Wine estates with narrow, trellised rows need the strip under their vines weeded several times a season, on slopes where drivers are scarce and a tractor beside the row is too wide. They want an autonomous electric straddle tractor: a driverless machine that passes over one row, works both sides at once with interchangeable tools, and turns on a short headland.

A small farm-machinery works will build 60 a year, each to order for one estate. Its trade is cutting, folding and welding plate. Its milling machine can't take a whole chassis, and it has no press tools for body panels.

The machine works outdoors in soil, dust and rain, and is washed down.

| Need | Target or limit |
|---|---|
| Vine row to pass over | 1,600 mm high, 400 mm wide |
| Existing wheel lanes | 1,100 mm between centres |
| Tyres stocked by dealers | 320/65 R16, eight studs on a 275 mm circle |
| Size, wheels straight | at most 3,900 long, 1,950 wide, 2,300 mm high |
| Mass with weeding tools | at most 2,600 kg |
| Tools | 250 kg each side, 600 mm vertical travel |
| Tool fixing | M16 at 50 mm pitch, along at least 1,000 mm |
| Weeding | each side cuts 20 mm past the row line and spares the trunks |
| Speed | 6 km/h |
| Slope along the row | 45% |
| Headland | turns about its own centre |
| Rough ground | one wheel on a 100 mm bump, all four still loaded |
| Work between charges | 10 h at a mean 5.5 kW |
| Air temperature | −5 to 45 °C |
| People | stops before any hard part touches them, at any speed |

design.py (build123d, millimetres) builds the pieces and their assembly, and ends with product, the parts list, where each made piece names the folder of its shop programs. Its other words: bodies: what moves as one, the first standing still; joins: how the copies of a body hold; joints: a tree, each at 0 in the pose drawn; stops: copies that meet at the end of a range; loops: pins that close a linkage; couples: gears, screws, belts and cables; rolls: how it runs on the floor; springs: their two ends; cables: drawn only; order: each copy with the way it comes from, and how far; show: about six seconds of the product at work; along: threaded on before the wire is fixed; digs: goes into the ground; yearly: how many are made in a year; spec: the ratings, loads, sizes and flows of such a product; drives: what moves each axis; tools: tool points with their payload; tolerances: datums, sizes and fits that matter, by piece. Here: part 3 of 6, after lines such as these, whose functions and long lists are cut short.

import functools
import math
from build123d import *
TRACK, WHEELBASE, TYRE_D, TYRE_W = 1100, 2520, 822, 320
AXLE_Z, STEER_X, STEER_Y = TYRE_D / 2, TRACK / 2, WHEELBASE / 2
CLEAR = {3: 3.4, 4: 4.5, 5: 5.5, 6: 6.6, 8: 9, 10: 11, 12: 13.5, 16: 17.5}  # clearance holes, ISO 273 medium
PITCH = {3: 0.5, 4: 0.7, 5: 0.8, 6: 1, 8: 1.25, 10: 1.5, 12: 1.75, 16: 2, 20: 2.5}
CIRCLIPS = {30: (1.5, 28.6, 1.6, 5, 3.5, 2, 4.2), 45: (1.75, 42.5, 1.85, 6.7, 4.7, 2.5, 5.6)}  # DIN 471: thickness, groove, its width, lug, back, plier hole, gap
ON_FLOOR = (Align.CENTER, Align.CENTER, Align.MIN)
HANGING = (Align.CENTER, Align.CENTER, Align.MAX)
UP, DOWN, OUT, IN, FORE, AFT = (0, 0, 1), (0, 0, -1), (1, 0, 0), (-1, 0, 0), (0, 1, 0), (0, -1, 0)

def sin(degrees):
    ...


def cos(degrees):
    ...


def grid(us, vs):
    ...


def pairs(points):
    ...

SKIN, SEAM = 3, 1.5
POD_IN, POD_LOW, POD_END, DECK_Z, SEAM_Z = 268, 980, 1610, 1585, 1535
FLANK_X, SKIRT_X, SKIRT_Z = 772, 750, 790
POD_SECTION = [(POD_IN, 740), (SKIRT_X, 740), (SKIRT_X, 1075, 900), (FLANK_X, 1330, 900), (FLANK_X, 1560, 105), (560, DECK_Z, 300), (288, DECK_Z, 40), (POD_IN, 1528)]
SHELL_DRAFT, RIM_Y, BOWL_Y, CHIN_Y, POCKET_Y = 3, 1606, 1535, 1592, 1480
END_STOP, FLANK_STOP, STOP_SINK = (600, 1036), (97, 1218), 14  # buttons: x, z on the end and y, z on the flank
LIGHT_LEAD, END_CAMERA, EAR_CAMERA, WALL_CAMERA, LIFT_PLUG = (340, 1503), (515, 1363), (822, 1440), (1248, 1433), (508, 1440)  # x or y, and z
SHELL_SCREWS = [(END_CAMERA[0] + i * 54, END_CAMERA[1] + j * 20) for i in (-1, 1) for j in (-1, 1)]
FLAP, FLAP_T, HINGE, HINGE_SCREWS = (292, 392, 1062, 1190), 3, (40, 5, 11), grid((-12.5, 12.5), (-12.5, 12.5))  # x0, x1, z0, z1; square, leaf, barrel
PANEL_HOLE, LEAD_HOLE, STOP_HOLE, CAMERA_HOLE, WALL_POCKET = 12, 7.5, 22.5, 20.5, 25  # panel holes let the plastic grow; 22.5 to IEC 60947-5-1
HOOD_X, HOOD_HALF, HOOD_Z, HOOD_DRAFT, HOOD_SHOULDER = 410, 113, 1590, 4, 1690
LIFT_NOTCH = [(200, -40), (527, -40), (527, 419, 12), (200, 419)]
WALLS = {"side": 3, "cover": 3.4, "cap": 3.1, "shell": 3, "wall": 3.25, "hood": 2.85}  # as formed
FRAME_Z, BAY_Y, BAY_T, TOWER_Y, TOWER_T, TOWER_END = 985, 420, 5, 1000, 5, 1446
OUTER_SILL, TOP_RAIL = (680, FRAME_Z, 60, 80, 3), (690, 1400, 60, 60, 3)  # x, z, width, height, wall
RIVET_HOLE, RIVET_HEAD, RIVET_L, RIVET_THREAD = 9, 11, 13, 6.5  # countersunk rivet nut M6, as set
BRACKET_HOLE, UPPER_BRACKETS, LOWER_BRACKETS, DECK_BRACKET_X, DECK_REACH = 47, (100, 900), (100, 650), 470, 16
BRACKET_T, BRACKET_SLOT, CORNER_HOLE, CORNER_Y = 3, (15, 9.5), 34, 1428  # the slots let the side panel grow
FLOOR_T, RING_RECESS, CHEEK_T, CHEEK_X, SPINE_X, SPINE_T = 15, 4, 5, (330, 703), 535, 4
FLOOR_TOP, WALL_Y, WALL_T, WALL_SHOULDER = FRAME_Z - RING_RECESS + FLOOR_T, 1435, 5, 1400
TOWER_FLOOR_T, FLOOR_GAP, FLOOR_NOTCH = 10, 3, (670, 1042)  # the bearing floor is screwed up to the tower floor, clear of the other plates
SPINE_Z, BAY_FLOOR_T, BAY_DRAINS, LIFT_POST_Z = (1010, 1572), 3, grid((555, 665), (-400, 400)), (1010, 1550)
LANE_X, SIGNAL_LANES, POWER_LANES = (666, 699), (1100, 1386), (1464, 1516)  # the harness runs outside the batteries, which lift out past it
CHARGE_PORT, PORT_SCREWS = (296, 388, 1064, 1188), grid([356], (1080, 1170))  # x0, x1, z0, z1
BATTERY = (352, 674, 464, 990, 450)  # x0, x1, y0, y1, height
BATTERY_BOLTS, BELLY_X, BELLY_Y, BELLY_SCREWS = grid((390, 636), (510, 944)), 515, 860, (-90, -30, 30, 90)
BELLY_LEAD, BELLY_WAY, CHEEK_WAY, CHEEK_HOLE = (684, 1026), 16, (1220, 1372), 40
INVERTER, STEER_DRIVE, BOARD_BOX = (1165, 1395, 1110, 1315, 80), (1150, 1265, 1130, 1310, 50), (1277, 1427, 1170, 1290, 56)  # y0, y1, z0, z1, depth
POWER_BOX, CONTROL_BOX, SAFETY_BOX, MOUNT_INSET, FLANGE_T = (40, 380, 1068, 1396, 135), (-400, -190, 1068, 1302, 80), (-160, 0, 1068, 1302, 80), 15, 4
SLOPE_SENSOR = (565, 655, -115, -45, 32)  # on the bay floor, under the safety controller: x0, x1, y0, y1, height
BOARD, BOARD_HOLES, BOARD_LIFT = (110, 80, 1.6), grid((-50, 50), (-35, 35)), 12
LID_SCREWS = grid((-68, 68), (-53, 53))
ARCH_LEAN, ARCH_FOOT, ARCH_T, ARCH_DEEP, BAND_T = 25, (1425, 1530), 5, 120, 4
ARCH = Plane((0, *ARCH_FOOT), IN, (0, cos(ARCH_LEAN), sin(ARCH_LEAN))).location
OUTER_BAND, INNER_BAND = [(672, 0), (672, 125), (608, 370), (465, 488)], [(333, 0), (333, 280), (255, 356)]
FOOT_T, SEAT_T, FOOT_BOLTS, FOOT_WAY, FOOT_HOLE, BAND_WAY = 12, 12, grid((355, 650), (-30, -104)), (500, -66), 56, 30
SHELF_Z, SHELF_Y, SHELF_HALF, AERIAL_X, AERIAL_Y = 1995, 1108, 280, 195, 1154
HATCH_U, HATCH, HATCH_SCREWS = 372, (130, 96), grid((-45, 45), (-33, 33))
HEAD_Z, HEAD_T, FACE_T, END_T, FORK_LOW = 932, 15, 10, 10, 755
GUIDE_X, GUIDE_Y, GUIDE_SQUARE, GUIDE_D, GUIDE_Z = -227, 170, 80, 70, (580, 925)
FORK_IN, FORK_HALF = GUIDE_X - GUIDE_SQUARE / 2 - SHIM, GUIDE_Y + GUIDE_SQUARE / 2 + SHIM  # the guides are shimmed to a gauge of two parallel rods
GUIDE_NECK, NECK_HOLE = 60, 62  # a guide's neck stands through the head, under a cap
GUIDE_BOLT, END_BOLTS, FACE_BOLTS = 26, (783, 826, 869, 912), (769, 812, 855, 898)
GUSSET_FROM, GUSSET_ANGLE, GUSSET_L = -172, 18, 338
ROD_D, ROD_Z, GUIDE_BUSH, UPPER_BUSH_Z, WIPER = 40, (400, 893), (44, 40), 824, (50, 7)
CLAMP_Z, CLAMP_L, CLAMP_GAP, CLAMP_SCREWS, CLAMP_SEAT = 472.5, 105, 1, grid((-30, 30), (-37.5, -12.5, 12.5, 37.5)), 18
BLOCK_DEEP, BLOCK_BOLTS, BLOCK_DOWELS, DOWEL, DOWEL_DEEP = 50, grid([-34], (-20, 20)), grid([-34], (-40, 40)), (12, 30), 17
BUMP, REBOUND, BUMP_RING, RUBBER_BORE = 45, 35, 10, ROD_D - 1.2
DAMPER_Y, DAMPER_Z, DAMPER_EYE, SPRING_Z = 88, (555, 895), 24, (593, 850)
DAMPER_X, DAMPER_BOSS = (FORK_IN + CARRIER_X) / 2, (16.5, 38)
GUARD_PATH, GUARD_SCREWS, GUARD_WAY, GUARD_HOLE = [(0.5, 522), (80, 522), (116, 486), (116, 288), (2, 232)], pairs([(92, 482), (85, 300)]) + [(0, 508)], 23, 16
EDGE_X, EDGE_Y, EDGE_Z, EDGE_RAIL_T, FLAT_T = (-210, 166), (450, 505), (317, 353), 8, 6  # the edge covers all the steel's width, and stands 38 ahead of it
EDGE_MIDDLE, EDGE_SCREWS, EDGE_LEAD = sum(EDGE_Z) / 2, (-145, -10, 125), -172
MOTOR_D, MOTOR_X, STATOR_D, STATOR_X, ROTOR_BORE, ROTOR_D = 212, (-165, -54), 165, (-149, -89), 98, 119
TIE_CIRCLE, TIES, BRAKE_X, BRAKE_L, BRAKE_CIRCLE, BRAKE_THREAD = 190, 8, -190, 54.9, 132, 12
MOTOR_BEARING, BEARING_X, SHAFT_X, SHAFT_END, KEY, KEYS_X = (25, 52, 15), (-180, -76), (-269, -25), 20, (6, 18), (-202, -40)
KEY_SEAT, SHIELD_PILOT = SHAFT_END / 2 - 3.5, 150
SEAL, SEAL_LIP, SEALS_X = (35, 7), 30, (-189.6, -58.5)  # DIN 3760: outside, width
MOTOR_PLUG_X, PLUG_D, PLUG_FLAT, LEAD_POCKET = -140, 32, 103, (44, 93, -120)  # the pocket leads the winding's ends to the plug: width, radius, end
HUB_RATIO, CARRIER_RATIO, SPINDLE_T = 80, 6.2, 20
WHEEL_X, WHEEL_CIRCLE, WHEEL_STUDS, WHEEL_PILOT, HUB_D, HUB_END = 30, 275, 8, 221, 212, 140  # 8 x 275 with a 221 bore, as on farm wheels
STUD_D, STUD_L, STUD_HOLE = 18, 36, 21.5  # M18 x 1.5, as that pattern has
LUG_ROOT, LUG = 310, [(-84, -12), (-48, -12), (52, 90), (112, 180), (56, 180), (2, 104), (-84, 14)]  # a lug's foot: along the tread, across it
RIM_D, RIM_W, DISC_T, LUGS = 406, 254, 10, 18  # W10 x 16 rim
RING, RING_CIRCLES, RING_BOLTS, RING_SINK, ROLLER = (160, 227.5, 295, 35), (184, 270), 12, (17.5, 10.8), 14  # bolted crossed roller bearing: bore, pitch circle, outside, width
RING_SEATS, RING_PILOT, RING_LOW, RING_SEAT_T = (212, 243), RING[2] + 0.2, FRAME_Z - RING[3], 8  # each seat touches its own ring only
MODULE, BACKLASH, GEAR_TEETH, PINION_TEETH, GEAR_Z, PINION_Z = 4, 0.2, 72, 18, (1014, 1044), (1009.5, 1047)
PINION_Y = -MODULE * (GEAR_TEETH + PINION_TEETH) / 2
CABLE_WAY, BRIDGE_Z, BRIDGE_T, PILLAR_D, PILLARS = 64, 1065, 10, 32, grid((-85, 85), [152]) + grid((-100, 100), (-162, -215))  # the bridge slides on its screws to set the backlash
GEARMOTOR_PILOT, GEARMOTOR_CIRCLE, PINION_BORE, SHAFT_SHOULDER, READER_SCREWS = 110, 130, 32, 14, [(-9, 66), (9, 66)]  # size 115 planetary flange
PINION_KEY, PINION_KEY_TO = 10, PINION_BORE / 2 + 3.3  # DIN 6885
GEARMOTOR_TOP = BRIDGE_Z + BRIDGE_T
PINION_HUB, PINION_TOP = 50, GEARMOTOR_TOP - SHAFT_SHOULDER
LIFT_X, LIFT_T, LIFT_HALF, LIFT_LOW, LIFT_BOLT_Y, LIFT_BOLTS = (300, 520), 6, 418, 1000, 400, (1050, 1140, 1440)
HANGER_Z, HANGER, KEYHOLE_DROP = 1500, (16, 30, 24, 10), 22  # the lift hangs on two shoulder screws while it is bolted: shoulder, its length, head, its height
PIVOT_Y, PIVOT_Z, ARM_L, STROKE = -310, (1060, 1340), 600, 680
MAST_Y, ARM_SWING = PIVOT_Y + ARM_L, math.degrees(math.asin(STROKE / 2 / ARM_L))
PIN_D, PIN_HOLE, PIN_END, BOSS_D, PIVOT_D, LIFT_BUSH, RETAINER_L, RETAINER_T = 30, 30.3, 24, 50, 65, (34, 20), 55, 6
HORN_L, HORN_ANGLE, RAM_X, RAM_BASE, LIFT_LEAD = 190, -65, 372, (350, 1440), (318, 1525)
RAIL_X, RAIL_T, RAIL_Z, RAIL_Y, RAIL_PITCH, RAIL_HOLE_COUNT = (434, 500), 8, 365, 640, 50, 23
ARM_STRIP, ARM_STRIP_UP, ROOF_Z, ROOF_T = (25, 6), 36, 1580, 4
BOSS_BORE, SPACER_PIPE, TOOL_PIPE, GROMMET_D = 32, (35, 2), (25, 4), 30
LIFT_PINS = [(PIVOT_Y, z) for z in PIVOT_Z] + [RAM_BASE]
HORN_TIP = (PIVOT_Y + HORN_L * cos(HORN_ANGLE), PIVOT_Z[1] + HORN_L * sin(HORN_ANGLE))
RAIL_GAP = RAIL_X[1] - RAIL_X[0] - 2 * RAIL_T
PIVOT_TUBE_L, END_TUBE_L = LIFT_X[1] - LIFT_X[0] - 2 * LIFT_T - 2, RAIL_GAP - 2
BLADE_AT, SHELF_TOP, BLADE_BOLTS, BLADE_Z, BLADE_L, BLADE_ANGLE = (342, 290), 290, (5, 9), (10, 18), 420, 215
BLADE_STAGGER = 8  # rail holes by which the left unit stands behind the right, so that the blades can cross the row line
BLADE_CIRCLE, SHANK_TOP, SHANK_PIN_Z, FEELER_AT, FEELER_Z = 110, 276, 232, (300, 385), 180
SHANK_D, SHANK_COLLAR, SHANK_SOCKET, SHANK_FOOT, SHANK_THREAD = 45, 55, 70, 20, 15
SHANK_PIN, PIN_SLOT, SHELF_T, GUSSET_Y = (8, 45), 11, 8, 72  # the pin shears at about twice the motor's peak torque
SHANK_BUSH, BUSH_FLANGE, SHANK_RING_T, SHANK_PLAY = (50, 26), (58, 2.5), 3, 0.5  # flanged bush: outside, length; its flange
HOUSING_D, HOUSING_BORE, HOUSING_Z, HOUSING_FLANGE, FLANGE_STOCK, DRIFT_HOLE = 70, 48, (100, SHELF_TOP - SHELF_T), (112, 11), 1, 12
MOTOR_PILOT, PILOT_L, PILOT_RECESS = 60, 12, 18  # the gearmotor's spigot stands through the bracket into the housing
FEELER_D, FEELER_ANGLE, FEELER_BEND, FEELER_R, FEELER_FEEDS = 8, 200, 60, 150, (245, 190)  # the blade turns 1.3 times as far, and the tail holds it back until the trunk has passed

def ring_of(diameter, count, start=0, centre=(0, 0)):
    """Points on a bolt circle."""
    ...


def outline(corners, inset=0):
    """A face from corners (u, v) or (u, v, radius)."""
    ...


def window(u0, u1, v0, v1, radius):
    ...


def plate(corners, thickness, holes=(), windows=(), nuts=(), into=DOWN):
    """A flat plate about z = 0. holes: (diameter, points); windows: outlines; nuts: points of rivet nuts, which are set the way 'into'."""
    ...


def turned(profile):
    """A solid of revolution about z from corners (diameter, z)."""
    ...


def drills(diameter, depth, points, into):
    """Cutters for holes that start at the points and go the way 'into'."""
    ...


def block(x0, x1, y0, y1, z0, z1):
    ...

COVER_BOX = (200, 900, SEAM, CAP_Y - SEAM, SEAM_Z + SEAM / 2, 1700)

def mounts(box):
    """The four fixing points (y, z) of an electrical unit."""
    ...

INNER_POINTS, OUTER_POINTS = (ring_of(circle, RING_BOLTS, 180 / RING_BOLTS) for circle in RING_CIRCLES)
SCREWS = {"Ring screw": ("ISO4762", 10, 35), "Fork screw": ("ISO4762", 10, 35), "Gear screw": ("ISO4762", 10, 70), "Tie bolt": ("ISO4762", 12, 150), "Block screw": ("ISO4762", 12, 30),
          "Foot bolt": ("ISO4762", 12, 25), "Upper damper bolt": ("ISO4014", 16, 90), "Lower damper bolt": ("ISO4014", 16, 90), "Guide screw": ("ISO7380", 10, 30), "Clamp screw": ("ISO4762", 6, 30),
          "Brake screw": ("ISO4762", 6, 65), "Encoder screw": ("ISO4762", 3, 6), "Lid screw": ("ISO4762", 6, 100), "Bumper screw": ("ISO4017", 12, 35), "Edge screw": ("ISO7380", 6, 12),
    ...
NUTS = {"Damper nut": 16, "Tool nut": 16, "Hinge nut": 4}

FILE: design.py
HEADS = {"ISO4762": {3: (5.5, 3, 2.5), 4: (7, 4, 3), 6: (10, 6, 5), 8: (13, 8, 6), 10: (16, 10, 8), 12: (18, 12, 10)},  # across, high, key
         "ISO7380": {3: (5.7, 1.65, 2), 4: (7.6, 2.2, 2.5), 5: (9.5, 2.75, 3), 6: (10.5, 3.3, 4), 8: (14, 4.4, 5), 10: (17.5, 5.5, 6)}, "ISO4026": {4: (4, 0, 2), 6: (6, 0, 3)},
         "ISO4017": {6: (10, 4, 0), 12: (18, 7.5, 0), 16: (24, 10, 0)}, "ISO4014": {16: (24, 10, 0)}, "ISO4032": {4: (7, 3.2, 0), 16: (24, 14.8, 0)}}


@functools.cache
def standard_screw(standard, d, length):
    wide, high, key = HEADS[standard][d]
    with BuildPart() as part:
        Cylinder(d / 2, length, align=HANGING)
        if standard == "ISO4026":
            with BuildSketch():
                RegularPolygon(key / 2, 6, major_radius=False)
            extrude(amount=-key, mode=Mode.SUBTRACT)
        elif not key:
            with BuildSketch():
                RegularPolygon(wide / 2, 6, major_radius=False)
            extrude(amount=high)
        else:
            crown = [(wide, high)] if standard == "ISO4762" else [(wide, 0.15 * high), (0.8 * wide, 0.65 * high), (0.5 * wide, high)]
            add(turned([(0, 0), (wide, 0), *crown, (0, high)]))
            with BuildSketch(Plane.XY.offset(high)):
                RegularPolygon(key / 2, 6, major_radius=False)
            extrude(amount=-0.55 * high, mode=Mode.SUBTRACT)
    return part.part


def screw(name):
    return standard_screw(*SCREWS[name])


PANEL_SCREWS = {"Wall screw": WALLS["wall"], "Shell screw": WALLS["shell"], "Cover screw": WALLS["cover"], "Cap screw": WALLS["cap"], "Hood screw": WALLS["hood"], "Ear screw": WALLS["side"],
                "Bracket screw": BRACKET_T}  # what each holds
PANEL_SHOULDER, PANEL_THREAD = 4, 15


@functools.cache
def panel_screw(name):
    """Its shoulder seats on the frame, and its rubber washer, drawn squeezed, holds the panel and lets it slide."""
    seat, flange = -PANEL_SCREWS[name], PANEL_SHOULDER - PANEL_SCREWS[name]
    with BuildPart() as part:
        add(turned([(0, seat - PANEL_THREAD), (6, seat - PANEL_THREAD), (6, seat), (9, seat), (9, 0), (17, 0), (17, flange), (18, flange), (18, flange + 1), (10.5, flange + 1.2), (8.4, flange + 2.6),
                    (5.2, flange + 3.5), (0, flange + 3.5)]))
        with BuildSketch(Plane.XY.offset(flange + 3.5)):
            RegularPolygon(2, 6, major_radius=False)
        extrude(amount=-2, mode=Mode.SUBTRACT)
    return part.part


def make_rivet_nut():
    """The collar that setting folds behind the sheet is left out"""
    neck = RIVET_THREAD - RIVET_L
    return turned([(7.2, 0), (RIVET_HEAD, 0), (RIVET_HOLE, (RIVET_HOLE - RIVET_HEAD) / 2), (RIVET_HOLE, -RIVET_L), (6, -RIVET_L), (6, neck), (7.2, neck)])


def make_block_dowel():
    d, length = DOWEL
    return turned([(0, 0), (0.8 * d, 0), (d, 0.1 * d), (d, length - 0.1 * d), (0.8 * d, length), (0, length)])


def hexagon_nut(d, wide, high):
    with BuildPart() as part:
        with BuildSketch():
            RegularPolygon(wide / 2, 6, major_radius=False)
            Circle(d / 2, mode=Mode.SUBTRACT)
        extrude(amount=high)
    return part.part


def nut(name):
    return hexagon_nut(NUTS[name], *HEADS["ISO4032"][NUTS[name]][:2])


def ring(bore, outside, start, end):
    return turned([(bore, start), (outside, start), (outside, end), (bore, end)])


def circlip(d):
    """DIN 471, as it sits in its groove. It thins toward its lugs."""
    thick, groove, _, lug, back, hole, gap = CIRCLIPS[d]
    inner, across = groove / 2, gap / 2 + hole
    with BuildPart() as clip:
        with BuildSketch():
            with Locations((0, 0.2 * back)):
                Circle(inner + 0.8 * back)
            with Locations(*pairs([(across, -0.6 * inner)])):
                Rectangle(2 * hole, inner + lug, align=(Align.CENTER, Align.MAX))
            Circle(inner + lug, mode=Mode.INTERSECT)
            Circle(inner, mode=Mode.SUBTRACT)
            Rectangle(gap, inner + 2 * lug, align=(Align.CENTER, Align.MAX), mode=Mode.SUBTRACT)
            with Locations(*pairs([(across, -math.sqrt((inner + lug - hole) ** 2 - across ** 2))])):
                Circle(hole / 2, mode=Mode.SUBTRACT)
        extrude(amount=thick)
    return clip.part


def thread(d, start, end, male=False, pitch=None):
    return {"male": male, "d": d, "pitch": pitch or PITCH[d], "from": list(start), "to": list(end)}


def threads(d, points, start, end, male=False, pitch=None):
    """Threads along z at the points (x, y)."""
    return [thread(d, (*p, start), (*p, end), male, pitch) for p in points]


def bored(solid, holes):
    """The unit with the tapped holes that it lists."""
    with BuildPart() as part:
        add(solid)
        for hole in holes:
            if not hole["male"]:
                way = Vector(*hole["to"]) - Vector(*hole["from"])
                add(drills(hole["d"], way.length, [hole["from"]], way), mode=Mode.SUBTRACT)
    return part.part


# ---- Wheel
def make_tyre():
    crown, half, bead = TYRE_D / 2, TYRE_W / 2, RIM_W / 2
    wall = [(RIM_D, bead), (RIM_D + 40, bead), (RIM_D + 70, bead + 20, 30), (590, half, 120), (704, half - 8, 45), (756, 70, 300)]
    inside = [(728, 66, 200), (684, half - 24, 25), (590, half - 14, 80), (RIM_D + 60, bead - 2, 20), (RIM_D, bead - 20)]
    mirrored = lambda half_section: [(c[0], -c[1], *c[2:]) for c in half_section[::-1]]
    lug_top = [(630, half - 1), (778, half - 1, 12), (2 * crown, 55, 400)]
    tread = turned(lug_top + mirrored(lug_top))
    lugs = []
    for side in (1, -1):
        with BuildPart() as lug:
            with BuildSketch(Plane((-LUG_ROOT, 0, 0), AFT, IN)):
                add(outline([(u, side * v) for u, v in LUG]))
            extrude(amount=crown + 2 - LUG_ROOT, taper=5)
            add(tread, mode=Mode.INTERSECT)
            add(turned([(0, -half), (620, -half), (690, -half + 20), (742, -60), (742, 60), (690, half - 20), (620, half), (0, half)]), mode=Mode.SUBTRACT)
        lugs += [lug.part.rotate(Axis.Z, 360 / LUGS * (k + side / 4), transform=True) for k in range(LUGS)]
    with BuildPart() as tyre:
        add(turned(wall + mirrored(wall) + mirrored(inside) + inside))
        add(lugs)
    return tyre.part


def make_rim():
    half = RIM_W / 2
    top = [(RIM_D + 36, half + 9), (RIM_D + 36, half), (RIM_D, half), (RIM_D, half - 32), (RIM_D - 34, half - 52)]
    under = [(RIM_D - 44, half - 50), (RIM_D - 10, half - 29), (RIM_D - 10, half + 1), (RIM_D + 4, half + 6)]
    section = top + [(d, -z) for d, z in top[::-1] + under[::-1]] + under
    with BuildPart() as rim:
        add(turned(section))
        add(turned([(WHEEL_PILOT, WHEEL_X), (325, WHEEL_X), (RIM_D - 40, WHEEL_X + 14), (RIM_D - 40, WHEEL_X + 26), (322, WHEEL_X + DISC_T), (WHEEL_PILOT, WHEEL_X + DISC_T)]))
        add(drills(STUD_HOLE, DISC_T, [(x, y, WHEEL_X) for x, y in WHEEL_STUD_POINTS], UP), mode=Mode.SUBTRACT)
        add(drills(9, 42, [(RIM_D / 2 - 18, 0, half - 48)], (-1, 0, 1)))  # valve
    return rim.part


def make_wheel_nut():
    with BuildPart() as wheel_nut:
        add(hexagon_nut(STUD_D, 27, 22))
        add(turned([(STUD_D, 0), (38, 0), (38, 4), (26, 8), (STUD_D, 8)]))
    return wheel_nut.part


WHEEL_STUD_POINTS = ring_of(WHEEL_CIRCLE, WHEEL_STUDS, 22.5)
SPINDLE_THREADS = threads(12, ring_of(TIE_CIRCLE, TIES, 22.5), MOTOR_X[1], MOTOR_X[1] + SPINDLE_T)
STUD_THREADS = threads(STUD_D, WHEEL_STUD_POINTS, WHEEL_X, WHEEL_X + STUD_L, True, 1.5)
THRUST_FACE = HUB_END - 12.1
OUTPUT_PLANETS, INPUT_PLANETS, RING_GEAR_D = ring_of(97.5, 3, 90), ring_of(92.25, 3, 30), 168  # gears are drawn at their pitch circles


def make_hub_spindle():
    face = MOTOR_X[1]
    with BuildPart() as spindle:
        add(turned([(44, face + 3.5), (160, face + 3.5), (160, face), (MOTOR_D, face), (MOTOR_D, face + SPINDLE_T), (124, face + SPINDLE_T), (124, -20), (110, -20), (110, 40), (128, 40), (128, 48), (18, 48), (18, 38), (44, 38)]))
        add(drills(24, 38, [(x, y, 48) for x, y in OUTPUT_PLANETS], UP))
    return bored(spindle.part, SPINDLE_THREADS)


def make_hub_housing():
    back = MOTOR_X[1] + SPINDLE_T + 2
    with BuildPart() as housing:
        add(turned([(160, back), (190, back), (190, 12), (312, 12), (312, WHEEL_X), (WHEEL_PILOT - 0.2, WHEEL_X), (WHEEL_PILOT - 0.2, WHEEL_X + 12), (HUB_D, WHEEL_X + 16), (HUB_D, HUB_END - 12),
                    (RING_GEAR_D, HUB_END - 12), (RING_GEAR_D, 42), (160, 42), (160, 16), (150, 16), (150, 4), (160, 4)]))
        add(drills(STUD_D, STUD_L, [(x, y, WHEEL_X) for x, y in WHEEL_STUD_POINTS], UP))
    return housing.part

def make_hub_cover():
    with BuildPart() as cover:
        add(turned([(0, HUB_END - 12), (HUB_D, HUB_END - 12), (HUB_D, HUB_END, 4), (0, HUB_END)]))
        add(drills(11, 3, [(x, y, HUB_END) for x, y in ring_of(186, 12)] + [(0, 0, HUB_END), (0, 55, HUB_END)], DOWN), mode=Mode.SUBTRACT)
    return cover.part


def make_hub_seal():
    """A radial lip seal; the lip presses on the spindle."""
    return turned([(160, -31), (160, -22), (154, -22), (154, -29), (131, -29), (129, -26), (129, -22), (126, -22), (123.6, -24), (127, -31)])


def make_hub_cone():
    return turned([(110, -12), (128, -12), (146, 10), (146, 12), (110, 12)])


def make_hub_cup():
    return turned([(128.3, -12), (160, -12), (160, 8), (144.7, 8)])


def keyed_bore(start, end):
    return [Solid.make_cylinder(SHAFT_END / 2 + 0.01, end - start, Plane((0, 0, start))), block(-KEY[0] / 2, KEY[0] / 2, 0, SHAFT_END / 2 + 2.8, start, end)]


def make_sun_shaft():
    with BuildPart() as sun:
        add(turned([(0, -50), (36, -50), (36, -18), (14, -12), (14, 98), (16.5, 98), (16.5, THRUST_FACE), (0, THRUST_FACE)]))
        add(keyed_bore(-50, SHAFT_X[1] + 0.1), mode=Mode.SUBTRACT)
    return sun.part


def make_planet_carrier():
    with BuildPart() as carrier:
        add(turned([(14.4, 48.1), (26.4, 48.1), (26.4, 88), (124, 88), (124, 97), (14.4, 97)]))
        add(drills(20, THRUST_FACE - 97, [(x, y, 97) for x, y in INPUT_PLANETS], UP))
    return carrier.part


def stator():
    (a, b), inner, outer = STATOR_X, ROTOR_D + 5, STATOR_D - 8
    return turned([(inner, a - 11), (outer, a - 11), (outer, a), (STATOR_D - 0.05, a), (STATOR_D - 0.05, b), (outer, b), (outer, b + 11), (inner, b + 11), (inner, b), (ROTOR_D + 1.4, b), (ROTOR_D + 1.4, a), (inner, a)])


def make_shaft_seal():
    """Its open side, with the sealing lip, faces +z."""
    outside, wide = SEAL
    return turned([(outside, 0), (outside, wide), (outside - 3, wide), (outside - 3, 1.5), (SHAFT_END + 4, 1.5), (SHAFT_END + 4, wide - 1), (SHAFT_END + 1.5, wide - 1), (SHAFT_END - 0.4, wide - 2), (SHAFT_END + 1.5, 2), (SHAFT_END + 1.5, 0)])


BRAKE_BACK = BRAKE_X - BRAKE_L
ENCODER_POINTS = ring_of(72, 2)
BRAKE_THREADS = threads(3, ENCODER_POINTS, BRAKE_BACK, BRAKE_BACK + 8) + threads(6, ring_of(108, 2), BRAKE_BACK, BRAKE_BACK + 20)  # two M6 screws put in here release the brake for towing


def make_brake_body():
    points = [(x, y, BRAKE_X) for x, y in ring_of(BRAKE_CIRCLE, 3, 90)]
    with BuildPart() as brake:
        add(turned([(43, BRAKE_BACK), (148, BRAKE_BACK), (148, BRAKE_X - 18.3), (147, BRAKE_X - 18.3), (147, BRAKE_X - 10.2), (43, BRAKE_X - 10.2)]))
        add(drills(11, 11, points, DOWN))
        add(drills(6.4, BRAKE_L, points, DOWN), mode=Mode.SUBTRACT)
    return bored(brake.part, BRAKE_THREADS)


def make_brake_seal():
    """A band over the air gap, stretched on the brake's body and on the shield's spigot."""
    body, spigot = 148 - 0.6, SHIELD_PILOT - 0.6
    return turned([(d, BRAKE_X + z) for d, z in ((body, -24), (body + 4.6, -24), (body + 4.6, -4), (spigot + 4.6, -2), (spigot + 4.6, 2.8), (spigot, 2.8), (spigot, -1), (body, -3))])


def make_brake_disc():
    with BuildPart() as disc:
        add(turned([(0, BRAKE_X - 25), (42, BRAKE_X - 25), (42, BRAKE_X - 10.1), (119, BRAKE_X - 10.1), (119, BRAKE_X - 0.1), (0, BRAKE_X - 0.1)]))
        add(keyed_bore(BRAKE_X - 25, BRAKE_X), mode=Mode.SUBTRACT)
    return disc.part


def make_encoder_body():
    with BuildPart() as encoder:
        add(turned([(30, BRAKE_BACK - 16), (60, BRAKE_BACK - 16), (60, BRAKE_BACK - 2), (82, BRAKE_BACK - 2), (82, BRAKE_BACK), (30, BRAKE_BACK)]))
        add(drills(CLEAR[3], 2, [(x, y, BRAKE_BACK) for x, y in ENCODER_POINTS], DOWN), mode=Mode.SUBTRACT)
    return encoder.part


SET_SCREW_X = BRAKE_BACK - 20
ENCODER_HUB_THREAD = [thread(4, (0, 15, SET_SCREW_X), (0, SHAFT_END / 2 - 0.5, SET_SCREW_X))]


def make_wheel_encoder_hub():
    """The magnet ring, with a collar for a set screw."""
    bore = SHAFT_END + 0.02
    return bored(turned([(bore, SET_SCREW_X - 4), (30, SET_SCREW_X - 4), (30, SET_SCREW_X + 3), (29.6, SET_SCREW_X + 3), (29.6, BRAKE_BACK - 1), (bore, BRAKE_BACK - 1)]), ENCODER_HUB_THREAD)


PLUG_Z, PLUG_NOSE = 32, 32
PLUG_THREAD = threads(PLUG_D, [(0, 0)], -9, 0, True, 1.5)


def make_motor_plug():
    """An elbow gland; the motor's cable runs through it to the winding, and has its plug at the inverter."""
    with BuildPart() as plug:
        with BuildSketch():
            RegularPolygon(18, 6, major_radius=False, rotation=30)
        extrude(amount=7)
        add(turned([(0, -9), (PLUG_D, -9), (PLUG_D, 0), (35, 0), (35, PLUG_Z + 18, 12), (0, PLUG_Z + 18)]))
        add(drills(32, PLUG_NOSE, [(0, 0, PLUG_Z)], IN))
        add(drills(25, PLUG_Z + 18, [(0, 0, -9)], UP) + drills(18.2, PLUG_NOSE, [(0, 0, PLUG_Z)], IN), mode=Mode.SUBTRACT)
    return plug.part


# ---- Suspension and bumpers
def damper_eye(z):
    return Pos(0, 0, z) * Rot(0, 90, 0) * ring(16.1, 36, -DAMPER_EYE / 2, DAMPER_EYE / 2)


DAMPER_MOUTH, PISTON_Z = 690, 735


def make_damper_body():
    seat, eye = SPRING_Z[1], DAMPER_Z[1]
    with BuildPart() as damper:
        add(turned([(14.2, DAMPER_MOUTH), (44, DAMPER_MOUTH), (44, seat + 12), (22, seat + 18), (22, eye - 14), (0, eye - 14), (0, seat - 20),
                    (38, seat - 20), (38, PISTON_Z - REBOUND), (14.2, PISTON_Z - REBOUND)]))
        add(damper_eye(eye))
    return damper.part


COLLAR_THREADS = [threads(44, [(0, 0)], SPRING_Z[1] - 8, SPRING_Z[1] + 10, male, 1.5) for male in (True, False)]


def make_spring_collar():
    seat = SPRING_Z[1]
    return turned([(44, seat - 8), (51, seat - 8), (51, seat), (76, seat), (76, seat + 8), (44, seat + 10)])


def make_damper_rod():
    seat, eye = SPRING_Z[0], DAMPER_Z[0]
    with BuildPart() as rod:
        add(turned([(0, eye + 14), (22, eye + 14), (22, seat - 12), (76, seat - 8), (76, seat), (51, seat), (51, seat + 10), (14, seat + 10), (14, PISTON_Z), (37.8, PISTON_Z), (37.8, PISTON_Z + 14), (0, PISTON_Z + 14)]))
        add(damper_eye(eye))
    return rod.part


def make_rod_wiper():
    """Its lip presses on the guide rod."""
    wide, deep = WIPER
    return turned([(wide, 0), (wide, deep), (ROD_D + 1, deep), (ROD_D + 1, 4), (ROD_D - 0.4, 1), (ROD_D - 0.4, 0.3), (ROD_D + 1.5, 0.3), (ROD_D + 4, 3), (wide - 4, 3), (wide - 4, 0)])


def make_guide_cap():
    """Hollow, so that the rod's end rises into it."""
    bore = GUIDE_BUSH[0] + 2
    return turned([(bore - 3, -8), (bore + 1.3, -8), (bore + 1.3, 0), (NECK_HOLE + 6, 0), (NECK_HOLE + 6, 2), (bore, 5), (0, 5), (0, 2), (bore - 3, 2)])


GREASE_NIPPLE_D = 6  # thread, major diameter
GREASE_NIPPLE_DEEP = 5.5  # length of the thread
GREASE_NIPPLE_AF = 7  # hexagon, across flats
GREASE_NIPPLE_BODY = 3  # height of the hexagon
GREASE_NIPPLE_ANGLE = 0  # the head's lean from the thread's axis
GREASE_NIPPLE_Z = 3  # height at which the head's axis leaves the thread's
GREASE_NIPPLE_OUT = 0  # along the head's axis to its foot
GREASE_NIPPLE_HEAD = 6.5  # diameter of the head's bead, which the coupler grips


def make_grease_nipple_nipple():
    lean = math.radians(GREASE_NIPPLE_ANGLE)
    along = (math.sin(lean), 0, math.cos(lean))
    with BuildPart() as nipple:
        Cylinder(GREASE_NIPPLE_D / 2, GREASE_NIPPLE_DEEP, align=(Align.CENTER, Align.CENTER, Align.MAX))
        chamfer(nipple.edges().group_by(Axis.Z)[0], 0.6)
        with BuildSketch():
            RegularPolygon(GREASE_NIPPLE_AF / 2, 6, major_radius=False, rotation=30)  # a flat faces +x
        extrude(amount=GREASE_NIPPLE_BODY)
        with BuildSketch(Plane(origin=(0, 0, GREASE_NIPPLE_Z), x_dir=(along[2], 0, -along[0]), z_dir=(0, -1, 0))):  # half the head
            f = GREASE_NIPPLE_OUT
            Polygon((0, 0), (3, 0), (3, f), (2.45, f + 1.4), (2.45, f + 2.8), (GREASE_NIPPLE_HEAD / 2, f + 3.8), (GREASE_NIPPLE_HEAD / 2, f + 4.9), (1.6, f + 7.5), (0, f + 7.5), align=None)
        revolve(axis=Axis((0, 0, GREASE_NIPPLE_Z), along))
        with Locations(Plane(origin=(0, 0, GREASE_NIPPLE_Z), x_dir=(along[2], 0, -along[0]), z_dir=along).offset(GREASE_NIPPLE_OUT + 7.5)):
            Cylinder(1, 1, mode=Mode.SUBTRACT)
            with Locations((0, 0, -0.9)):
                Sphere(0.9)  # the ball that closes it
        with Locations((0, 0, -GREASE_NIPPLE_DEEP)):
            Cylinder(1.25, GREASE_NIPPLE_DEEP + GREASE_NIPPLE_Z, align=(Align.CENTER, Align.CENTER, Align.MIN), mode=Mode.SUBTRACT)
    return nipple.part


NIPPLE_THREAD = threads(GREASE_NIPPLE_D, [(0, 0)], -GREASE_NIPPLE_DEEP, 0, True)


def make_rod_cap():
    return turned([(0, -40), (58, -40, 8), (58, 19), (RUBBER_BORE, 19), (RUBBER_BORE, 0), (0, 0)])


EDGE_THREADS = [thread(6, (x, EDGE_Y[0], 0), (x, EDGE_Y[0] + EDGE_RAIL_T, 0)) for x in EDGE_SCREWS]


def make_edge_rail():
    half = (EDGE_Z[1] - EDGE_Z[0]) / 2
    return bored(block(*EDGE_X, EDGE_Y[0], EDGE_Y[0] + EDGE_RAIL_T, -half, half), EDGE_THREADS)


def make_safety_edge():
    """Hollow rubber with closed ends; the switching strip lies in its nose."""
    (left, right), back, front, half = EDGE_X, EDGE_Y[0] + EDGE_RAIL_T, EDGE_Y[1], (EDGE_Z[1] - EDGE_Z[0]) / 2

    def body(wall):
        plan = outline([(left + wall, back), (right - wall, back), (right - wall, front - wall, 20 - wall), (left + wall, front - wall, 20 - wall)])
        section = outline([(back, wall - half), (front - wall, wall - half, 14 - wall), (front - wall, half - wall, 14 - wall), (back, half - wall)])
        return Solid.extrude(Pos(0, 0, -half) * plan, (0, 0, 2 * half)) & Solid.extrude(Plane.YZ.offset(left) * section, (right - left, 0, 0))

    with BuildPart() as edge:
        add(body(0))
        add(body(2.5), mode=Mode.SUBTRACT)
    return edge.part


def make_belly_sensor():
    with BuildPart() as sensor:
        add(block(-110, 110, -24, 14, -8, 0))
        add(block(-130, 130, -26, -10, -70, -8))
        add(drills(30, 300, [(-150, -18, -75)], OUT))
        add(drills(CLEAR[4], 8, [(x, 0, 0) for x in BELLY_SCREWS], DOWN), mode=Mode.SUBTRACT)
    return sensor.part


# ---- Steering
RING_THREADS = threads(10, INNER_POINTS, FRAME_Z, RING_LOW)
OUTPUT_END = GEARMOTOR_TOP - 65
OUTPUT_THREAD = threads(12, [(0, 0)], OUTPUT_END, OUTPUT_END + 28)
READER_THREADS = threads(4, READER_SCREWS, BRIDGE_Z, BRIDGE_Z - 10)
TRACK_Z, TRACK_HALF = RING_LOW + RING[3] / 2, ROLLER * sin(45)


def make_inner_ring():
    """The row of crossed rollers is drawn as one ridge on this ring."""
    bore, pitch, z, half = *RING[:2], TRACK_Z, TRACK_HALF
    return bored(turned([(bore, RING_LOW + 1.75), (bore + 3.5, RING_LOW), (pitch - 0.5, RING_LOW), (pitch - 0.5, z - half), (pitch, z - half), (pitch + 2 * half, z), (pitch, z + half),
                         (pitch - 0.5, z + half), (pitch - 0.5, FRAME_Z), (bore + 3.5, FRAME_Z), (bore, FRAME_Z - 1.75)]), RING_THREADS)


def make_outer_ring():
    bore, outside, z, half, points = RING[1] + 0.5, RING[2], TRACK_Z, TRACK_HALF, [(x, y, RING_LOW) for x, y in OUTER_POINTS]
    with BuildPart() as outer:
        add(turned([(bore, RING_LOW), (outside - 3.5, RING_LOW), (outside, RING_LOW + 1.75), (outside, FRAME_Z - 1.75), (outside - 3.5, FRAME_Z), (bore, FRAME_Z), (bore, z + half), (bore + 2 * half, z), (bore, z - half)]))
        add(drills(CLEAR[10], RING[3], points, UP), mode=Mode.SUBTRACT)
        add(drills(*RING_SINK, points, UP), mode=Mode.SUBTRACT)
    return outer.part


def make_gearmotor():
    z = GEARMOTOR_TOP
    with BuildPart() as motor:
        with BuildSketch(Plane.XY.offset(z)):
            RectangleRounded(115, 115, 8)
            with Locations(*ring_of(GEARMOTOR_CIRCLE, 4, 45)):
                Circle(CLEAR[8] / 2, mode=Mode.SUBTRACT)
        extrude(amount=10)
        add(turned([(0, z - 12), (GEARMOTOR_PILOT, z - 12), (GEARMOTOR_PILOT, z + 125), (96, z + 130), (100, z + 135), (100, z + 280), (84, z + 285), (84, z + 320, 6), (0, z + 320)]))
        add(drills(40.2, 44, [(0, 0, z - 12)], UP), mode=Mode.SUBTRACT)
    return motor.part


def make_gearmotor_shaft():
    with BuildPart() as shaft:
        add(turned([(0, OUTPUT_END), (PINION_BORE - 0.02, OUTPUT_END), (PINION_BORE - 0.02, PINION_TOP), (40, PINION_TOP), (40, GEARMOTOR_TOP + 31), (0, GEARMOTOR_TOP + 31)]))
        add(block(11, PINION_KEY_TO - 0.3, 0.02 - PINION_KEY / 2, PINION_KEY / 2 - 0.02, OUTPUT_END + 5, OUTPUT_END + 45))
    return bored(shaft.part, OUTPUT_THREAD)


def make_angle_reader():
    return bored(block(-16, 16, 52, 78, GEAR_Z[1] + 2, BRIDGE_Z), READER_THREADS)


# ---- Lift cylinder, along x from its base eye
RAM_L, RAM_PISTON = math.dist(RAM_BASE, HORN_TIP), (250, 280)
RAM_RANGE = [math.dist(RAM_BASE, (PIVOT_Y + HORN_L * cos(HORN_ANGLE + turn), PIVOT_Z[1] + HORN_L * sin(HORN_ANGLE + turn))) - RAM_L for turn in (ARM_SWING, -ARM_SWING)]


def ram_eye(x):
    return Pos(x, 0, 0) * ring(PIN_D + 0.1, 52, -END_TUBE_L / 2, END_TUBE_L / 2)


def make_ram_barrel():
    home, out = RAM_PISTON[0] + RAM_RANGE[0], RAM_PISTON[1] + RAM_RANGE[1]
    with BuildPart() as barrel:
        add(ram_eye(0))
        add(Rot(0, 90, 0) * turned([(0, 20), (40, 20), (40, 40), (64, 45), (64, 440), (25.2, 440), (25.2, out), (50.2, out), (50.2, home), (0, home)]))
        add(block(50, 105, -125, -20, -40, 40))  # valve block, with the pump's motor and the tank beside the barrel
        add(Pos(0, -82, 0) * Rot(0, 90, 0) * turned([(0, 100), (88, 100), (88, 330, 10), (0, 330)]))
    return barrel.part


def make_ram_rod():
    with BuildPart() as rod:
        add(ram_eye(RAM_L))
        add(Rot(0, 90, 0) * turned([(0, RAM_PISTON[0]), (50, RAM_PISTON[0]), (50, RAM_PISTON[1]), (25, RAM_PISTON[1]), (25, RAM_L - 20), (0, RAM_L - 20)]))
    return rod.part


HANGER_THREAD = threads(12, [(0, 0)], -4, -18, True)


def make_lift_hanger():
    shoulder, length, head, high = HANGER
    with BuildPart() as hanger:
        add(turned([(0, -18), (12, -18), (12, -4), (9.6, -4), (9.6, 0), (shoulder, 0), (shoulder, length), (head, length), (head, length + high, 1.5), (0, length + high)]))
        with BuildSketch(Plane.XY.offset(length + high)):
            RegularPolygon(4, 6, major_radius=False)
        extrude(amount=-6.6, mode=Mode.SUBTRACT)
    return hanger.part


# ---- Blade drive and feeler
BLADE_MOTOR_THREADS = threads(10, ring_of(BLADE_CIRCLE, 4, 45), SHELF_TOP, SHELF_TOP + 22)
FEELER_THREADS = threads(6, pairs([(15, 0)]), SHELF_TOP - SHELF_T, SHELF_TOP - 20)
HUB_THREAD = threads(6, [(0, 0)], FEELER_Z - 12, FEELER_Z)


def make_blade_motor():
    z, pilot = SHELF_TOP, MOTOR_PILOT - 0.03
    with BuildPart() as motor:
        add(turned([(30.2, z - PILOT_L), (pilot - 1, z - PILOT_L), (pilot, z - PILOT_L + 0.5), (pilot, z), (130, z), (130, z + 262), (146, z + 262), (146, z + 288), (130, z + 300, 6), (0, z + 300),
                    (0, z + 40), (30.2, z + 40)]))
        add(drills(9, 3, [(x, y, z + 300) for x, y in ring_of(108, 8, 22.5)], UP))  # the cap's screw heads
    return bored(motor.part, BLADE_MOTOR_THREADS)


def make_blade_motor_shaft():
    with BuildPart() as shaft:
        add(turned([(0, SHANK_TOP - 66), (29.95, SHANK_TOP - 66), (29.95, SHELF_TOP + 39), (0, SHELF_TOP + 39)]))
        add(drills(SHANK_PIN[0], 40, [(-20, 0, SHANK_PIN_Z)], OUT), mode=Mode.SUBTRACT)
    return shaft.part


def make_housing_plug():
    return turned([(0, -8), (DRIFT_HOLE + 0.3, -8), (DRIFT_HOLE + 0.3, 0), (16, 0), (16, 1), (10, 2.5), (0, 2.5)])


def make_shank_seal():
    """A V-ring: it turns with the shank, and its lip runs on the housing's end."""
    return turned([(SHANK_COLLAR + over, z) for over, z in ((-1.4, -9), (10, -9), (10, -4.5), (4, -4), (12, -1), (10, 0), (-1.4, -3))])


def make_shank_bush():
    """The flange lies on z = 0, the body below it."""
    (outside, length), (flange, thick), bore = SHANK_BUSH, BUSH_FLANGE, SHANK_D + 0.1
    return turned([(bore, thick - length), (outside - 1, thick - length), (outside, thick - length + 1.5), (outside, 0), (flange, 0), (flange, thick), (bore + 2, thick), (bore, thick - 1)])


def make_feeler_sensor():
    top = SHELF_TOP - SHELF_T
    return bored(turned([(16.2, top - 70), (50, top - 70), (50, top), (0, top), (0, top - 40), (16.2, top - 40)]), FEELER_THREADS)


def make_feeler_hub():
    top = SHELF_TOP - SHELF_T
    with BuildPart() as hub:
        add(turned([(0, FEELER_Z - 12), (30, FEELER_Z - 12), (30, FEELER_Z + 12), (46, FEELER_Z + 12), (46, top - 71), (16, top - 71), (16, top - 41), (0, top - 41)]))
        with Locations(*[(0, 0, FEELER_Z + z) for z in (15, 21.5, 28)]):
            Torus(25, 3)  # the turns of its return spring
        add(drills(FEELER_D + 0.1, 30, [(-15, 0, FEELER_Z)], OUT), mode=Mode.SUBTRACT)
    return bored(hub.part, HUB_THREAD)


# ---- Electrics. A unit stands on z = 0 about its middle.
def unit_size(box):
    return box[1] - box[0], box[3] - box[2], box[4]


def unit_threads(box, d):
    length, width, _ = unit_size(box)
    return threads(d, grid((MOUNT_INSET - length / 2, length / 2 - MOUNT_INSET), (MOUNT_INSET - width / 2, width / 2 - MOUNT_INSET)), 0, 2 * d)


def ribbed_case(length, width, height):
    with BuildPart() as unit:
        with BuildSketch():
            RectangleRounded(length, width, 8)
        extrude(amount=height)
        with Locations((0, 0, height)):
            with GridLocations(14, 0, int(length / 14) - 2, 1):
                Box(7, width - 40, 16, mode=Mode.SUBTRACT)  # cooling ribs
    return unit.part


def electrical_unit(box, d):
    return bored(ribbed_case(*unit_size(box)), unit_threads(box, d))


def cabinet(box):
    """A unit with a flange above and below, which are screwed to the spine from the flank's side."""
    (length, width, height), middle = unit_size(box), ((box[0] + box[1]) / 2, (box[2] + box[3]) / 2)
    with BuildPart() as unit:
        add(ribbed_case(length, width - 4 * MOUNT_INSET, height))
        with BuildSketch():
            RectangleRounded(length, width, 8)
            with Locations(*[(y - middle[0], z - middle[1]) for y, z in mounts(box)]):
                Circle(CLEAR[8] / 2, mode=Mode.SUBTRACT)
        extrude(amount=FLANGE_T)
    return unit.part


def make_slope_sensor():
    length, width, height = unit_size(SLOPE_SENSOR)
    with BuildPart() as sensor:
        with BuildSketch():
            RectangleRounded(length, width, 8)
        extrude(amount=height)
    return bored(sensor.part, unit_threads(SLOPE_SENSOR, 6))


PORT_THREADS = threads(8, PORT_SCREWS, 0, 16)


def make_charge_port():
    """The socket, the main switch's lockable knob over it, and a post on which the flap shuts. x and y as the machine's x and z; z from the tower wall"""
    (x0, x1, z0, z1), deep, flap = CHARGE_PORT, 90, CHIN_Y - FLAP_T - WALL_Y - WALL_T
    middle = (x0 + x1) / 2
    with BuildPart() as port:
        add(block(x0, x1, z0, z1, 0, deep))
        add(drills(62, 36, [(middle, z0 + 38, deep)], UP) + drills(42, 10, [(middle, z1 - 26, deep)], UP) + drills(10, flap - deep, [(x0 + 8, z0 + 8, deep)], UP))
        add(block(middle - 19, middle + 19, z1 - 31, z1 - 21, deep, deep + 26))
        add(drills(52, 30, [(middle, z0 + 38, deep + 6)], UP), mode=Mode.SUBTRACT)
    return bored(port.part, PORT_THREADS)


def hinge_leaf(leaf):
    """leaf: 1 the fixed one, with the pin, -1 the moving one. Its friction cartridge isn't drawn."""
    (size, thick, barrel), y0, y1 = HINGE, *sorted((0.1 * leaf, HINGE[0] / 2 * leaf))
    with BuildPart() as part:
        add(block(*sorted((leaf * (barrel / 2 + 0.3), leaf * size / 2)), -size / 2, size / 2, 0, thick))
        add(block(*sorted((0, leaf * size / 2)), y0, y1, 0, thick))
        add(drills(barrel, y1 - y0, [(0, y0, barrel / 2)], FORE))
        add(drills(5 if leaf > 0 else 5.04, size - (leaf > 0), [(0, size / 2, barrel / 2)], AFT), mode=Mode.ADD if leaf > 0 else Mode.SUBTRACT)
        add(drills(4.3, thick, [(u, v, 0) for u, v in HINGE_SCREWS], UP), mode=Mode.SUBTRACT)
    return part.part


BATTERY_MIDDLE = ((BATTERY[0] + BATTERY[1]) / 2, (BATTERY[2] + BATTERY[3]) / 2)
BATTERY_THREADS = threads(10, [(x - BATTERY_MIDDLE[0], y - BATTERY_MIDDLE[1]) for x, y in BATTERY_BOLTS], 0, 22)


def make_battery():
    width, length, height = BATTERY[1] - BATTERY[0], BATTERY[3] - BATTERY[2], BATTERY[4]
    with BuildPart() as battery:
        with BuildSketch(Plane.XY.offset(5)):
            RectangleRounded(width, length, 12)
        extrude(amount=height - 25)
        with GridLocations(BATTERY_BOLTS[2][0] - BATTERY_BOLTS[0][0], 0, 2, 1):
            Box(40, length - 20, 5, align=ON_FLOOR)  # skids
        with BuildSketch(Plane.XY.offset(height - 20)):
            RectangleRounded(width - 24, length - 24, 12)
        extrude(amount=20)
        with Locations((0, 0, height)):
            Box(70, 60, 34, align=ON_FLOOR)  # keyed sockets for power and for CAN and enable
        for y in (-length / 2 + 40, length / 2 - 40):
            add(Pos(0, y, height + 14) * Rot(90, 0, 0) * ring(22, 44, -4, 4))  # lifting eyes
    return bored(battery.part, BATTERY_THREADS)


BOX_HOLE = (0, 36)  # the cable entries in the box's upper and lower walls: x, z
BOX_THREADS = threads(6, pairs([(30, 0)]), 0, 9) + threads(3, BOARD_HOLES, BOARD_LIFT, 4) + threads(4, LID_SCREWS, BOARD_BOX[4], BOARD_BOX[4] - 12)


def make_board_box():
    length, width, height = unit_size(BOARD_BOX)
    with BuildPart() as box:
        with BuildSketch():
            RectangleRounded(length, width, 7)
        extrude(amount=height)
        with BuildSketch(Plane.XY.offset(3)):
            RectangleRounded(length - 6, width - 6, 4)
            with Locations(*LID_SCREWS):
                Circle(6, mode=Mode.SUBTRACT)
        extrude(amount=height, mode=Mode.SUBTRACT)
        add(drills(7, BOARD_LIFT - 3, [(x, y, 3) for x, y in BOARD_HOLES], UP))
        add(drills(14, 6.6, [(x, y, 3) for x, y in pairs([(30, 0)])], UP))
        for side in (-1, 1):
            add(drills(26, 5, [(BOX_HOLE[0], side * width / 2, BOX_HOLE[1])], (0, -side, 0)), mode=Mode.SUBTRACT)  # sealing inserts for the leads
    return bored(box.part, BOX_THREADS)


def make_board_box_lid():
    length, width, _ = unit_size(BOARD_BOX)
    return plate(window(-length / 2, length / 2, -width / 2, width / 2, 7), 4, [(CLEAR[4], LID_SCREWS)])


BUTTON_THREADS = threads(22, [(0, 0)], -15, 0, True, 1), threads(22, [(0, 0)], 0, 6, pitch=1)


def make_stop_body():
    with BuildPart() as body:
        with BuildSketch():
            RectangleRounded(42, 42, 5)
        extrude(amount=3)
        add(turned([(0, -15), (22, -15), (22, 0), (29.5, 0), (29.5, 11), (18.4, 11), (18.4, 0), (0, 0)]))
    return body.part


def make_stop_head():
    return turned([(0, 5), (18.4, 5), (18.4, 16), (30, 16), (30, 30, 7), (0, 30)])


def make_stop_contacts():
    with BuildPart() as contacts:
        with Locations((0, 0, -15)):
            Box(30, 30, 6, align=HANGING)
            Box(20, 38, 32, align=HANGING)
    return contacts.part


def make_camera():
    with BuildPart() as camera:
        with BuildSketch():
            RectangleRounded(52, 40, 8)
        extrude(amount=12)
        with Locations((-12, 0, 12), (12, 0, 12)):
            Cylinder(8, 3, align=ON_FLOOR)
        Cylinder(10, 18, align=HANGING)
    return camera.part


GROMMETS = {"Lift grommet": (GROMMET_D, LIFT_T), "Band grommet": (BAND_WAY, BAND_T), "Arch grommet": (FOOT_HOLE, SEAT_T + FOOT_T), "Fork grommet": (CABLE_WAY, HEAD_T), "Floor grommet": (BELLY_WAY, TOWER_FLOOR_T),
            "Guard grommet": (GUARD_HOLE, 2), "Cheek grommet": (CHEEK_HOLE, CHEEK_T)}  # hole, wall


def grommet(name):
    hole, wall = GROMMETS[name]
    return turned([(hole - 6, -wall - 3), (hole, -wall - 3), (hole + 1, -wall - 1), (hole + 1, 0), (hole + 8, 0), (hole + 8, 2.5), (hole - 6, 2.5)])


def edge_trim(lanes):
    """A rubber channel round a bulkhead's cable window; it grips the plate."""
    way = window(*LANE_X, *lanes, 8)
    with BuildPart() as trim:
        extrude(outline(way, -3), amount=TOWER_T / 2 + 1.2, both=True)
        extrude(outline(way, -4), amount=TOWER_T / 2 - 0.2, both=True, mode=Mode.SUBTRACT)
        extrude(outline(way, -0.3), amount=TOWER_T / 2 + 1.2, both=True)
        extrude(outline(way, 1.5), amount=TOWER_T, both=True, mode=Mode.SUBTRACT)
    return trim.part


def make_spine_seal():
    """Its channel grips the spine's upper edge, which lies at y = 0; the top covers press on its sponge bead."""
    bulb = DECK_Z - SKIN - SPINE_Z[1] + 1.5 - 5
    with BuildPart() as seal:
        with BuildSketch():
            add(outline(window(-SPINE_T, SPINE_T, -9, 2.5, 1)))
            with Locations((0, bulb)):
                Circle(5)
            Rectangle(SPINE_T - 0.3, 9, align=(Align.CENTER, Align.MAX), mode=Mode.SUBTRACT)
        extrude(amount=BAY_Y - 1, both=True)
    return seal.part


def make_seam_seal():
    """Foam on one top cover's edge; the other squeezes it by a quarter."""
    (left, _), low = LIFT_NOTCH[1], COVER_BOX[4]
    with BuildPart() as seal:
        with BuildSketch():
            add(outline(POD_SECTION, SKIN - WALLS["cover"]))
            add(outline(POD_SECTION, SKIN), mode=Mode.SUBTRACT)
            add(outline([(left, low), (900, low), (900, 1700), (left, 1700)]), mode=Mode.INTERSECT)
        extrude(amount=SEAM / 0.75, both=True)
    return seal.part


def make_lift_socket():
    return turned([(0, -18), (20, -18), (20, 0), (36, 0), (36, 16), (30, 22), (0, 22)])


STUD = [(0, -12), (12, -12), (12, 0)]
STUD_THREAD = threads(12, [(0, 0)], -12, 0, True, 1)
NECK_THREAD, NECK_NUT = threads(20, [(0, 0)], -18, 0, True, 1.5), threads(20, [(0, 0)], 0, 6, pitch=1.5)


def make_beacon():
    return turned(STUD + [(88, 0), (88, 10), (80, 12), (78, 42, 6), (0, 44)])


def make_antenna():
    return turned(STUD + [(70, 0), (70, 8), (52, 24, 12), (0, 26)])


def make_radio():
    """Its foot lifts it over the arch's edge, so that it can be screwed on."""
    with BuildPart() as radio:
        add(turned(STUD + [(64, 0), (64, 9), (0, 9)]))
        with BuildSketch(Plane.XY.offset(9)):
            RectangleRounded(160, 88, 30)
        extrude(amount=23, taper=8)
        with BuildSketch(Plane.XY.offset(32)):
            RectangleRounded(100, 72, 24)
        extrude(amount=34, taper=6)
    return radio.part


def make_blanking_plug():
    return turned(STUD + [(18, 0), (18, 3), (0, 3)])


# ================================================================ Where the copies stand
# A copy is its place, the signs that mirror a way in, and tags: side and end of the machine, half of a leg, n in its list.
CORNERS, PORT_CORNER = [(1, 1), (-1, 1), (1, -1), (-1, -1)], (1, -1)


def put(origin, z=UP, x=None):
    return Plane(origin, x, z).location


def on_yz(x):
    return Plane.YZ.offset(x).location


def on_xz(y):
    return Plane.XZ.offset(-y).location


def reflect(place, mx, my, flat):
    """The place in the mirror, for a piece that is symmetric about its own XY (flat) or XZ plane."""
    plane, seen = Plane(place), lambda v: Vector(mx * v.X, my * v.Y, v.Z)
    return put(seen(plane.origin), seen(plane.z_dir) * (mx * my if flat else 1), seen(plane.x_dir))


def corners(*places, flat=False, only=CORNERS):
    return [dict(place=reflect(p, s, e, flat), mirror=(s, e), side=s, end=e, n=n) for s, e in only for n, p in enumerate(places)]


def sides(*places, flat=False, only=(1, -1)):
    return [dict(place=reflect(p, s, 1, flat), mirror=(s, 1), side=s, n=n) for s in only for n, p in enumerate(places)]


def leg_place(side, end):
    return Pos(side * STEER_X, end * STEER_Y) * Rot(0, 0, 90 - 90 * side)


def legs(*places):
    return [dict(place=leg_place(s, e) * p, mirror=(s, s), side=s, end=e, n=n) for s, e in CORNERS for n, p in enumerate(places)]


def leg_halves(*places, flat=False, only=(1, -1)):
    return [dict(place=leg_place(s, e) * reflect(p, 1, h, flat), mirror=(s, s * h), side=s, end=e, half=h, n=n) for s, e in CORNERS for h in only for n, p in enumerate(places)]


def arches(*places, only=(1, -1)):
    return [dict(place=Rot(0, 0, 90 - 90 * e) * p, mirror=(e, e), end=e, n=n) for e in only for n, p in enumerate(places)]


def arch_legs(*places, flat=False):
    return corners(*[reflect(ARCH * p, -1, 1, flat) for p in places], flat=flat)


def panels(hand):
    """Panels of one hand serve two opposite corners."""
    return [dict(place=Rot(0, 0, 90 - 90 * e), mirror=(s, e), side=s, end=e, n=0) for s, e in CORNERS if s * e == hand]


def blade_units(*places, flat=False):
    return [dict(copy, place=Pos(0, blade_shift(copy["side"])) * copy["place"]) for copy in sides(*places, flat=flat)]


def blade_shift(side):
    return BLADE_STAGGER * RAIL_PITCH * min(side, 0)


def at_port(*places, flat=False):
    return corners(*places, flat=flat, only=[PORT_CORNER])


def along_y(section, start, end):
    return on_xz((start + end) / 2) * Pos(section[0] + section[2] / 2, section[1] + section[3] / 2)


def facing(x, points, way):
    """Places at x on the points (y, z)."""
    return [put((x, y, z), way, FORE) for y, z in points]


def standing(z, points, way=UP):
    return [put((x, y, z), way, OUT) for x, y in points]


def unit_place(box, x, way):
    return put((x, (box[0] + box[1]) / 2, (box[2] + box[3]) / 2), way, FORE)


def on_axle(a, points, way=UP):
    return [AXLE * p for p in standing(a, points, way)]


def on_guide(face, end):
    """A guide's screw places, so far out from the inside of the fork's face and of its end."""
    return facing(FORK_IN - face, grid([GUIDE_Y + GUIDE_BOLT], FACE_BOLTS), IN) + [put((GUIDE_X - GUIDE_BOLT, FORK_HALF + end, z), FORE, OUT) for z in END_BOLTS]


def on_panel(name):
    """How far a formed panel's outside stands over the nominal skin."""
    return WALLS[name] - SKIN


AXLE, HERE, OVER = put((0, 0, AXLE_Z), OUT, FORE), Location(), Rot(180, 0, 0)

HUB_BEARINGS = [AXLE * Pos(0, 0, -8) * OVER, AXLE * Pos(0, 0, 28)]
ROD, CLAMP, DAMPER = Pos(GUIDE_X, GUIDE_Y), Pos(GUIDE_X, GUIDE_Y, CLAMP_Z), Pos(DAMPER_X, DAMPER_Y)
GUSSET = Pos(GUSSET_FROM + FACE_T / 2 * sin(GUSSET_ANGLE), FORK_HALF + END_T / 2) * Rot(0, 0, -GUSSET_ANGLE) * on_xz(0)
STEERING, PINION = Pos(STEER_X, STEER_Y), Pos(STEER_X, STEER_Y + PINION_Y)
PINION_TURN = Rot(0, 0, 90 + 180 / PINION_TEETH)
BOX = unit_place(BOARD_BOX, CHEEK_X[1], IN)
BLADE_AXIS, FEELER_AXIS = Pos(*BLADE_AT), Pos(*FEELER_AT)
BLADE = BLADE_AXIS * Rot(0, 0, BLADE_ANGLE)
RAM = on_yz(RAM_X) * Pos(*RAM_BASE) * Rot(0, 0, math.degrees(math.atan2(HORN_TIP[1] - RAM_BASE[1], HORN_TIP[0] - RAM_BASE[0])))
HOOD = Pos(HOOD_X, 0, 0)
HORN_X = (RAM_X - (RAIL_GAP + RAIL_T) / 2, RAM_X + (RAIL_GAP + RAIL_T) / 2)
RAIL_MIDDLE, HORN_FACE = sum(RAIL_X) / 2, HORN_X[0] - RAIL_T / 2
ARM_X = [RAIL_MIDDLE + way * (ARM_STRIP[0] + RAIL_T) / 2 for way in (-1, 1)]
PIVOTS, MAST_PINS = LIFT_PINS[:2], [(MAST_Y, z) for z in PIVOT_Z]
HORN_SCREW = (HORN_TIP[0] - RETAINER_L * cos(HORN_ANGLE), HORN_TIP[1] - RETAINER_L * sin(HORN_ANGLE))
ARCH_BACK = -ARCH_T - ARCH_DEEP
HATCHES = [ARCH * put((u, OUTER_BAND[-1][1], -ARCH_T - ARCH_DEEP / 2), FORE, OUT) for u in (-HATCH_U, HATCH_U)]
UPPER_SEATS = [on_xz(y) * Pos(FLANK_X - SKIN, TOP_RAIL[1] + TOP_RAIL[3]) for y in UPPER_BRACKETS]
LOWER_SEATS = [put((SKIRT_X - SKIN, y, FRAME_Z), FORE, OUT) for y in LOWER_BRACKETS]
END_BUTTON = put((END_STOP[0], CHIN_Y - STOP_SINK + on_panel("shell"), END_STOP[1]), FORE, OUT)
FLANK_BUTTON = put((SKIRT_X - 8 + on_panel("side"), *FLANK_STOP), OUT, FORE)
END_EYE = put((END_CAMERA[0], POCKET_Y + on_panel("shell"), END_CAMERA[1]), FORE, OUT)
WALL_EYE, WALL_PLUG = (put((POD_IN + WALL_POCKET - on_panel("wall"), *spot), IN, FORE) for spot in (WALL_CAMERA, LIFT_PLUG))
BUTTON_SIDES, LIGHTS = [(-1, 1), (1, -1)], ["Right head light", "Left head light", "Right tail light", "Left tail light"]


def aerial(x):
    return Pos(x, AERIAL_Y, SHELF_Z)


def behind(place, panel):
    """A panel nut on the far side."""
    return place * Pos(0, 0, -WALLS[panel]) * OVER


def set_in(host, nuts):
    """Rivet nuts, with the piece that they are set in."""
    return [dict(copy, host=host) for copy in nuts]


def on_wall(spots, lift):
    return [put((x + SKIN - lift, y, z), IN, FORE) for x, y, z in spots]


def bracket_screw_places(seats, lift):
    return [seat * put((-BRACKET_HOLE, lift, 0), FORE, OUT) for seat in seats]


def shell_screw_places(lift):
    return [put((x, POCKET_Y - SKIN + lift, z), FORE, OUT) for x, z in SHELL_SCREWS]


def light(side, end):
    return [dict(place=Rot(0, 0, 90 + 90 * end) * on_xz(-RIM_Y - on_panel("shell")), mirror=(side, end), side=side, end=end, n=0)]


AT = {
    # Side frames
    "Outer sill": sides(along_y(OUTER_SILL, 0, 0), flat=True),
    "Top rail": sides(along_y(TOP_RAIL, 0, 0), flat=True),
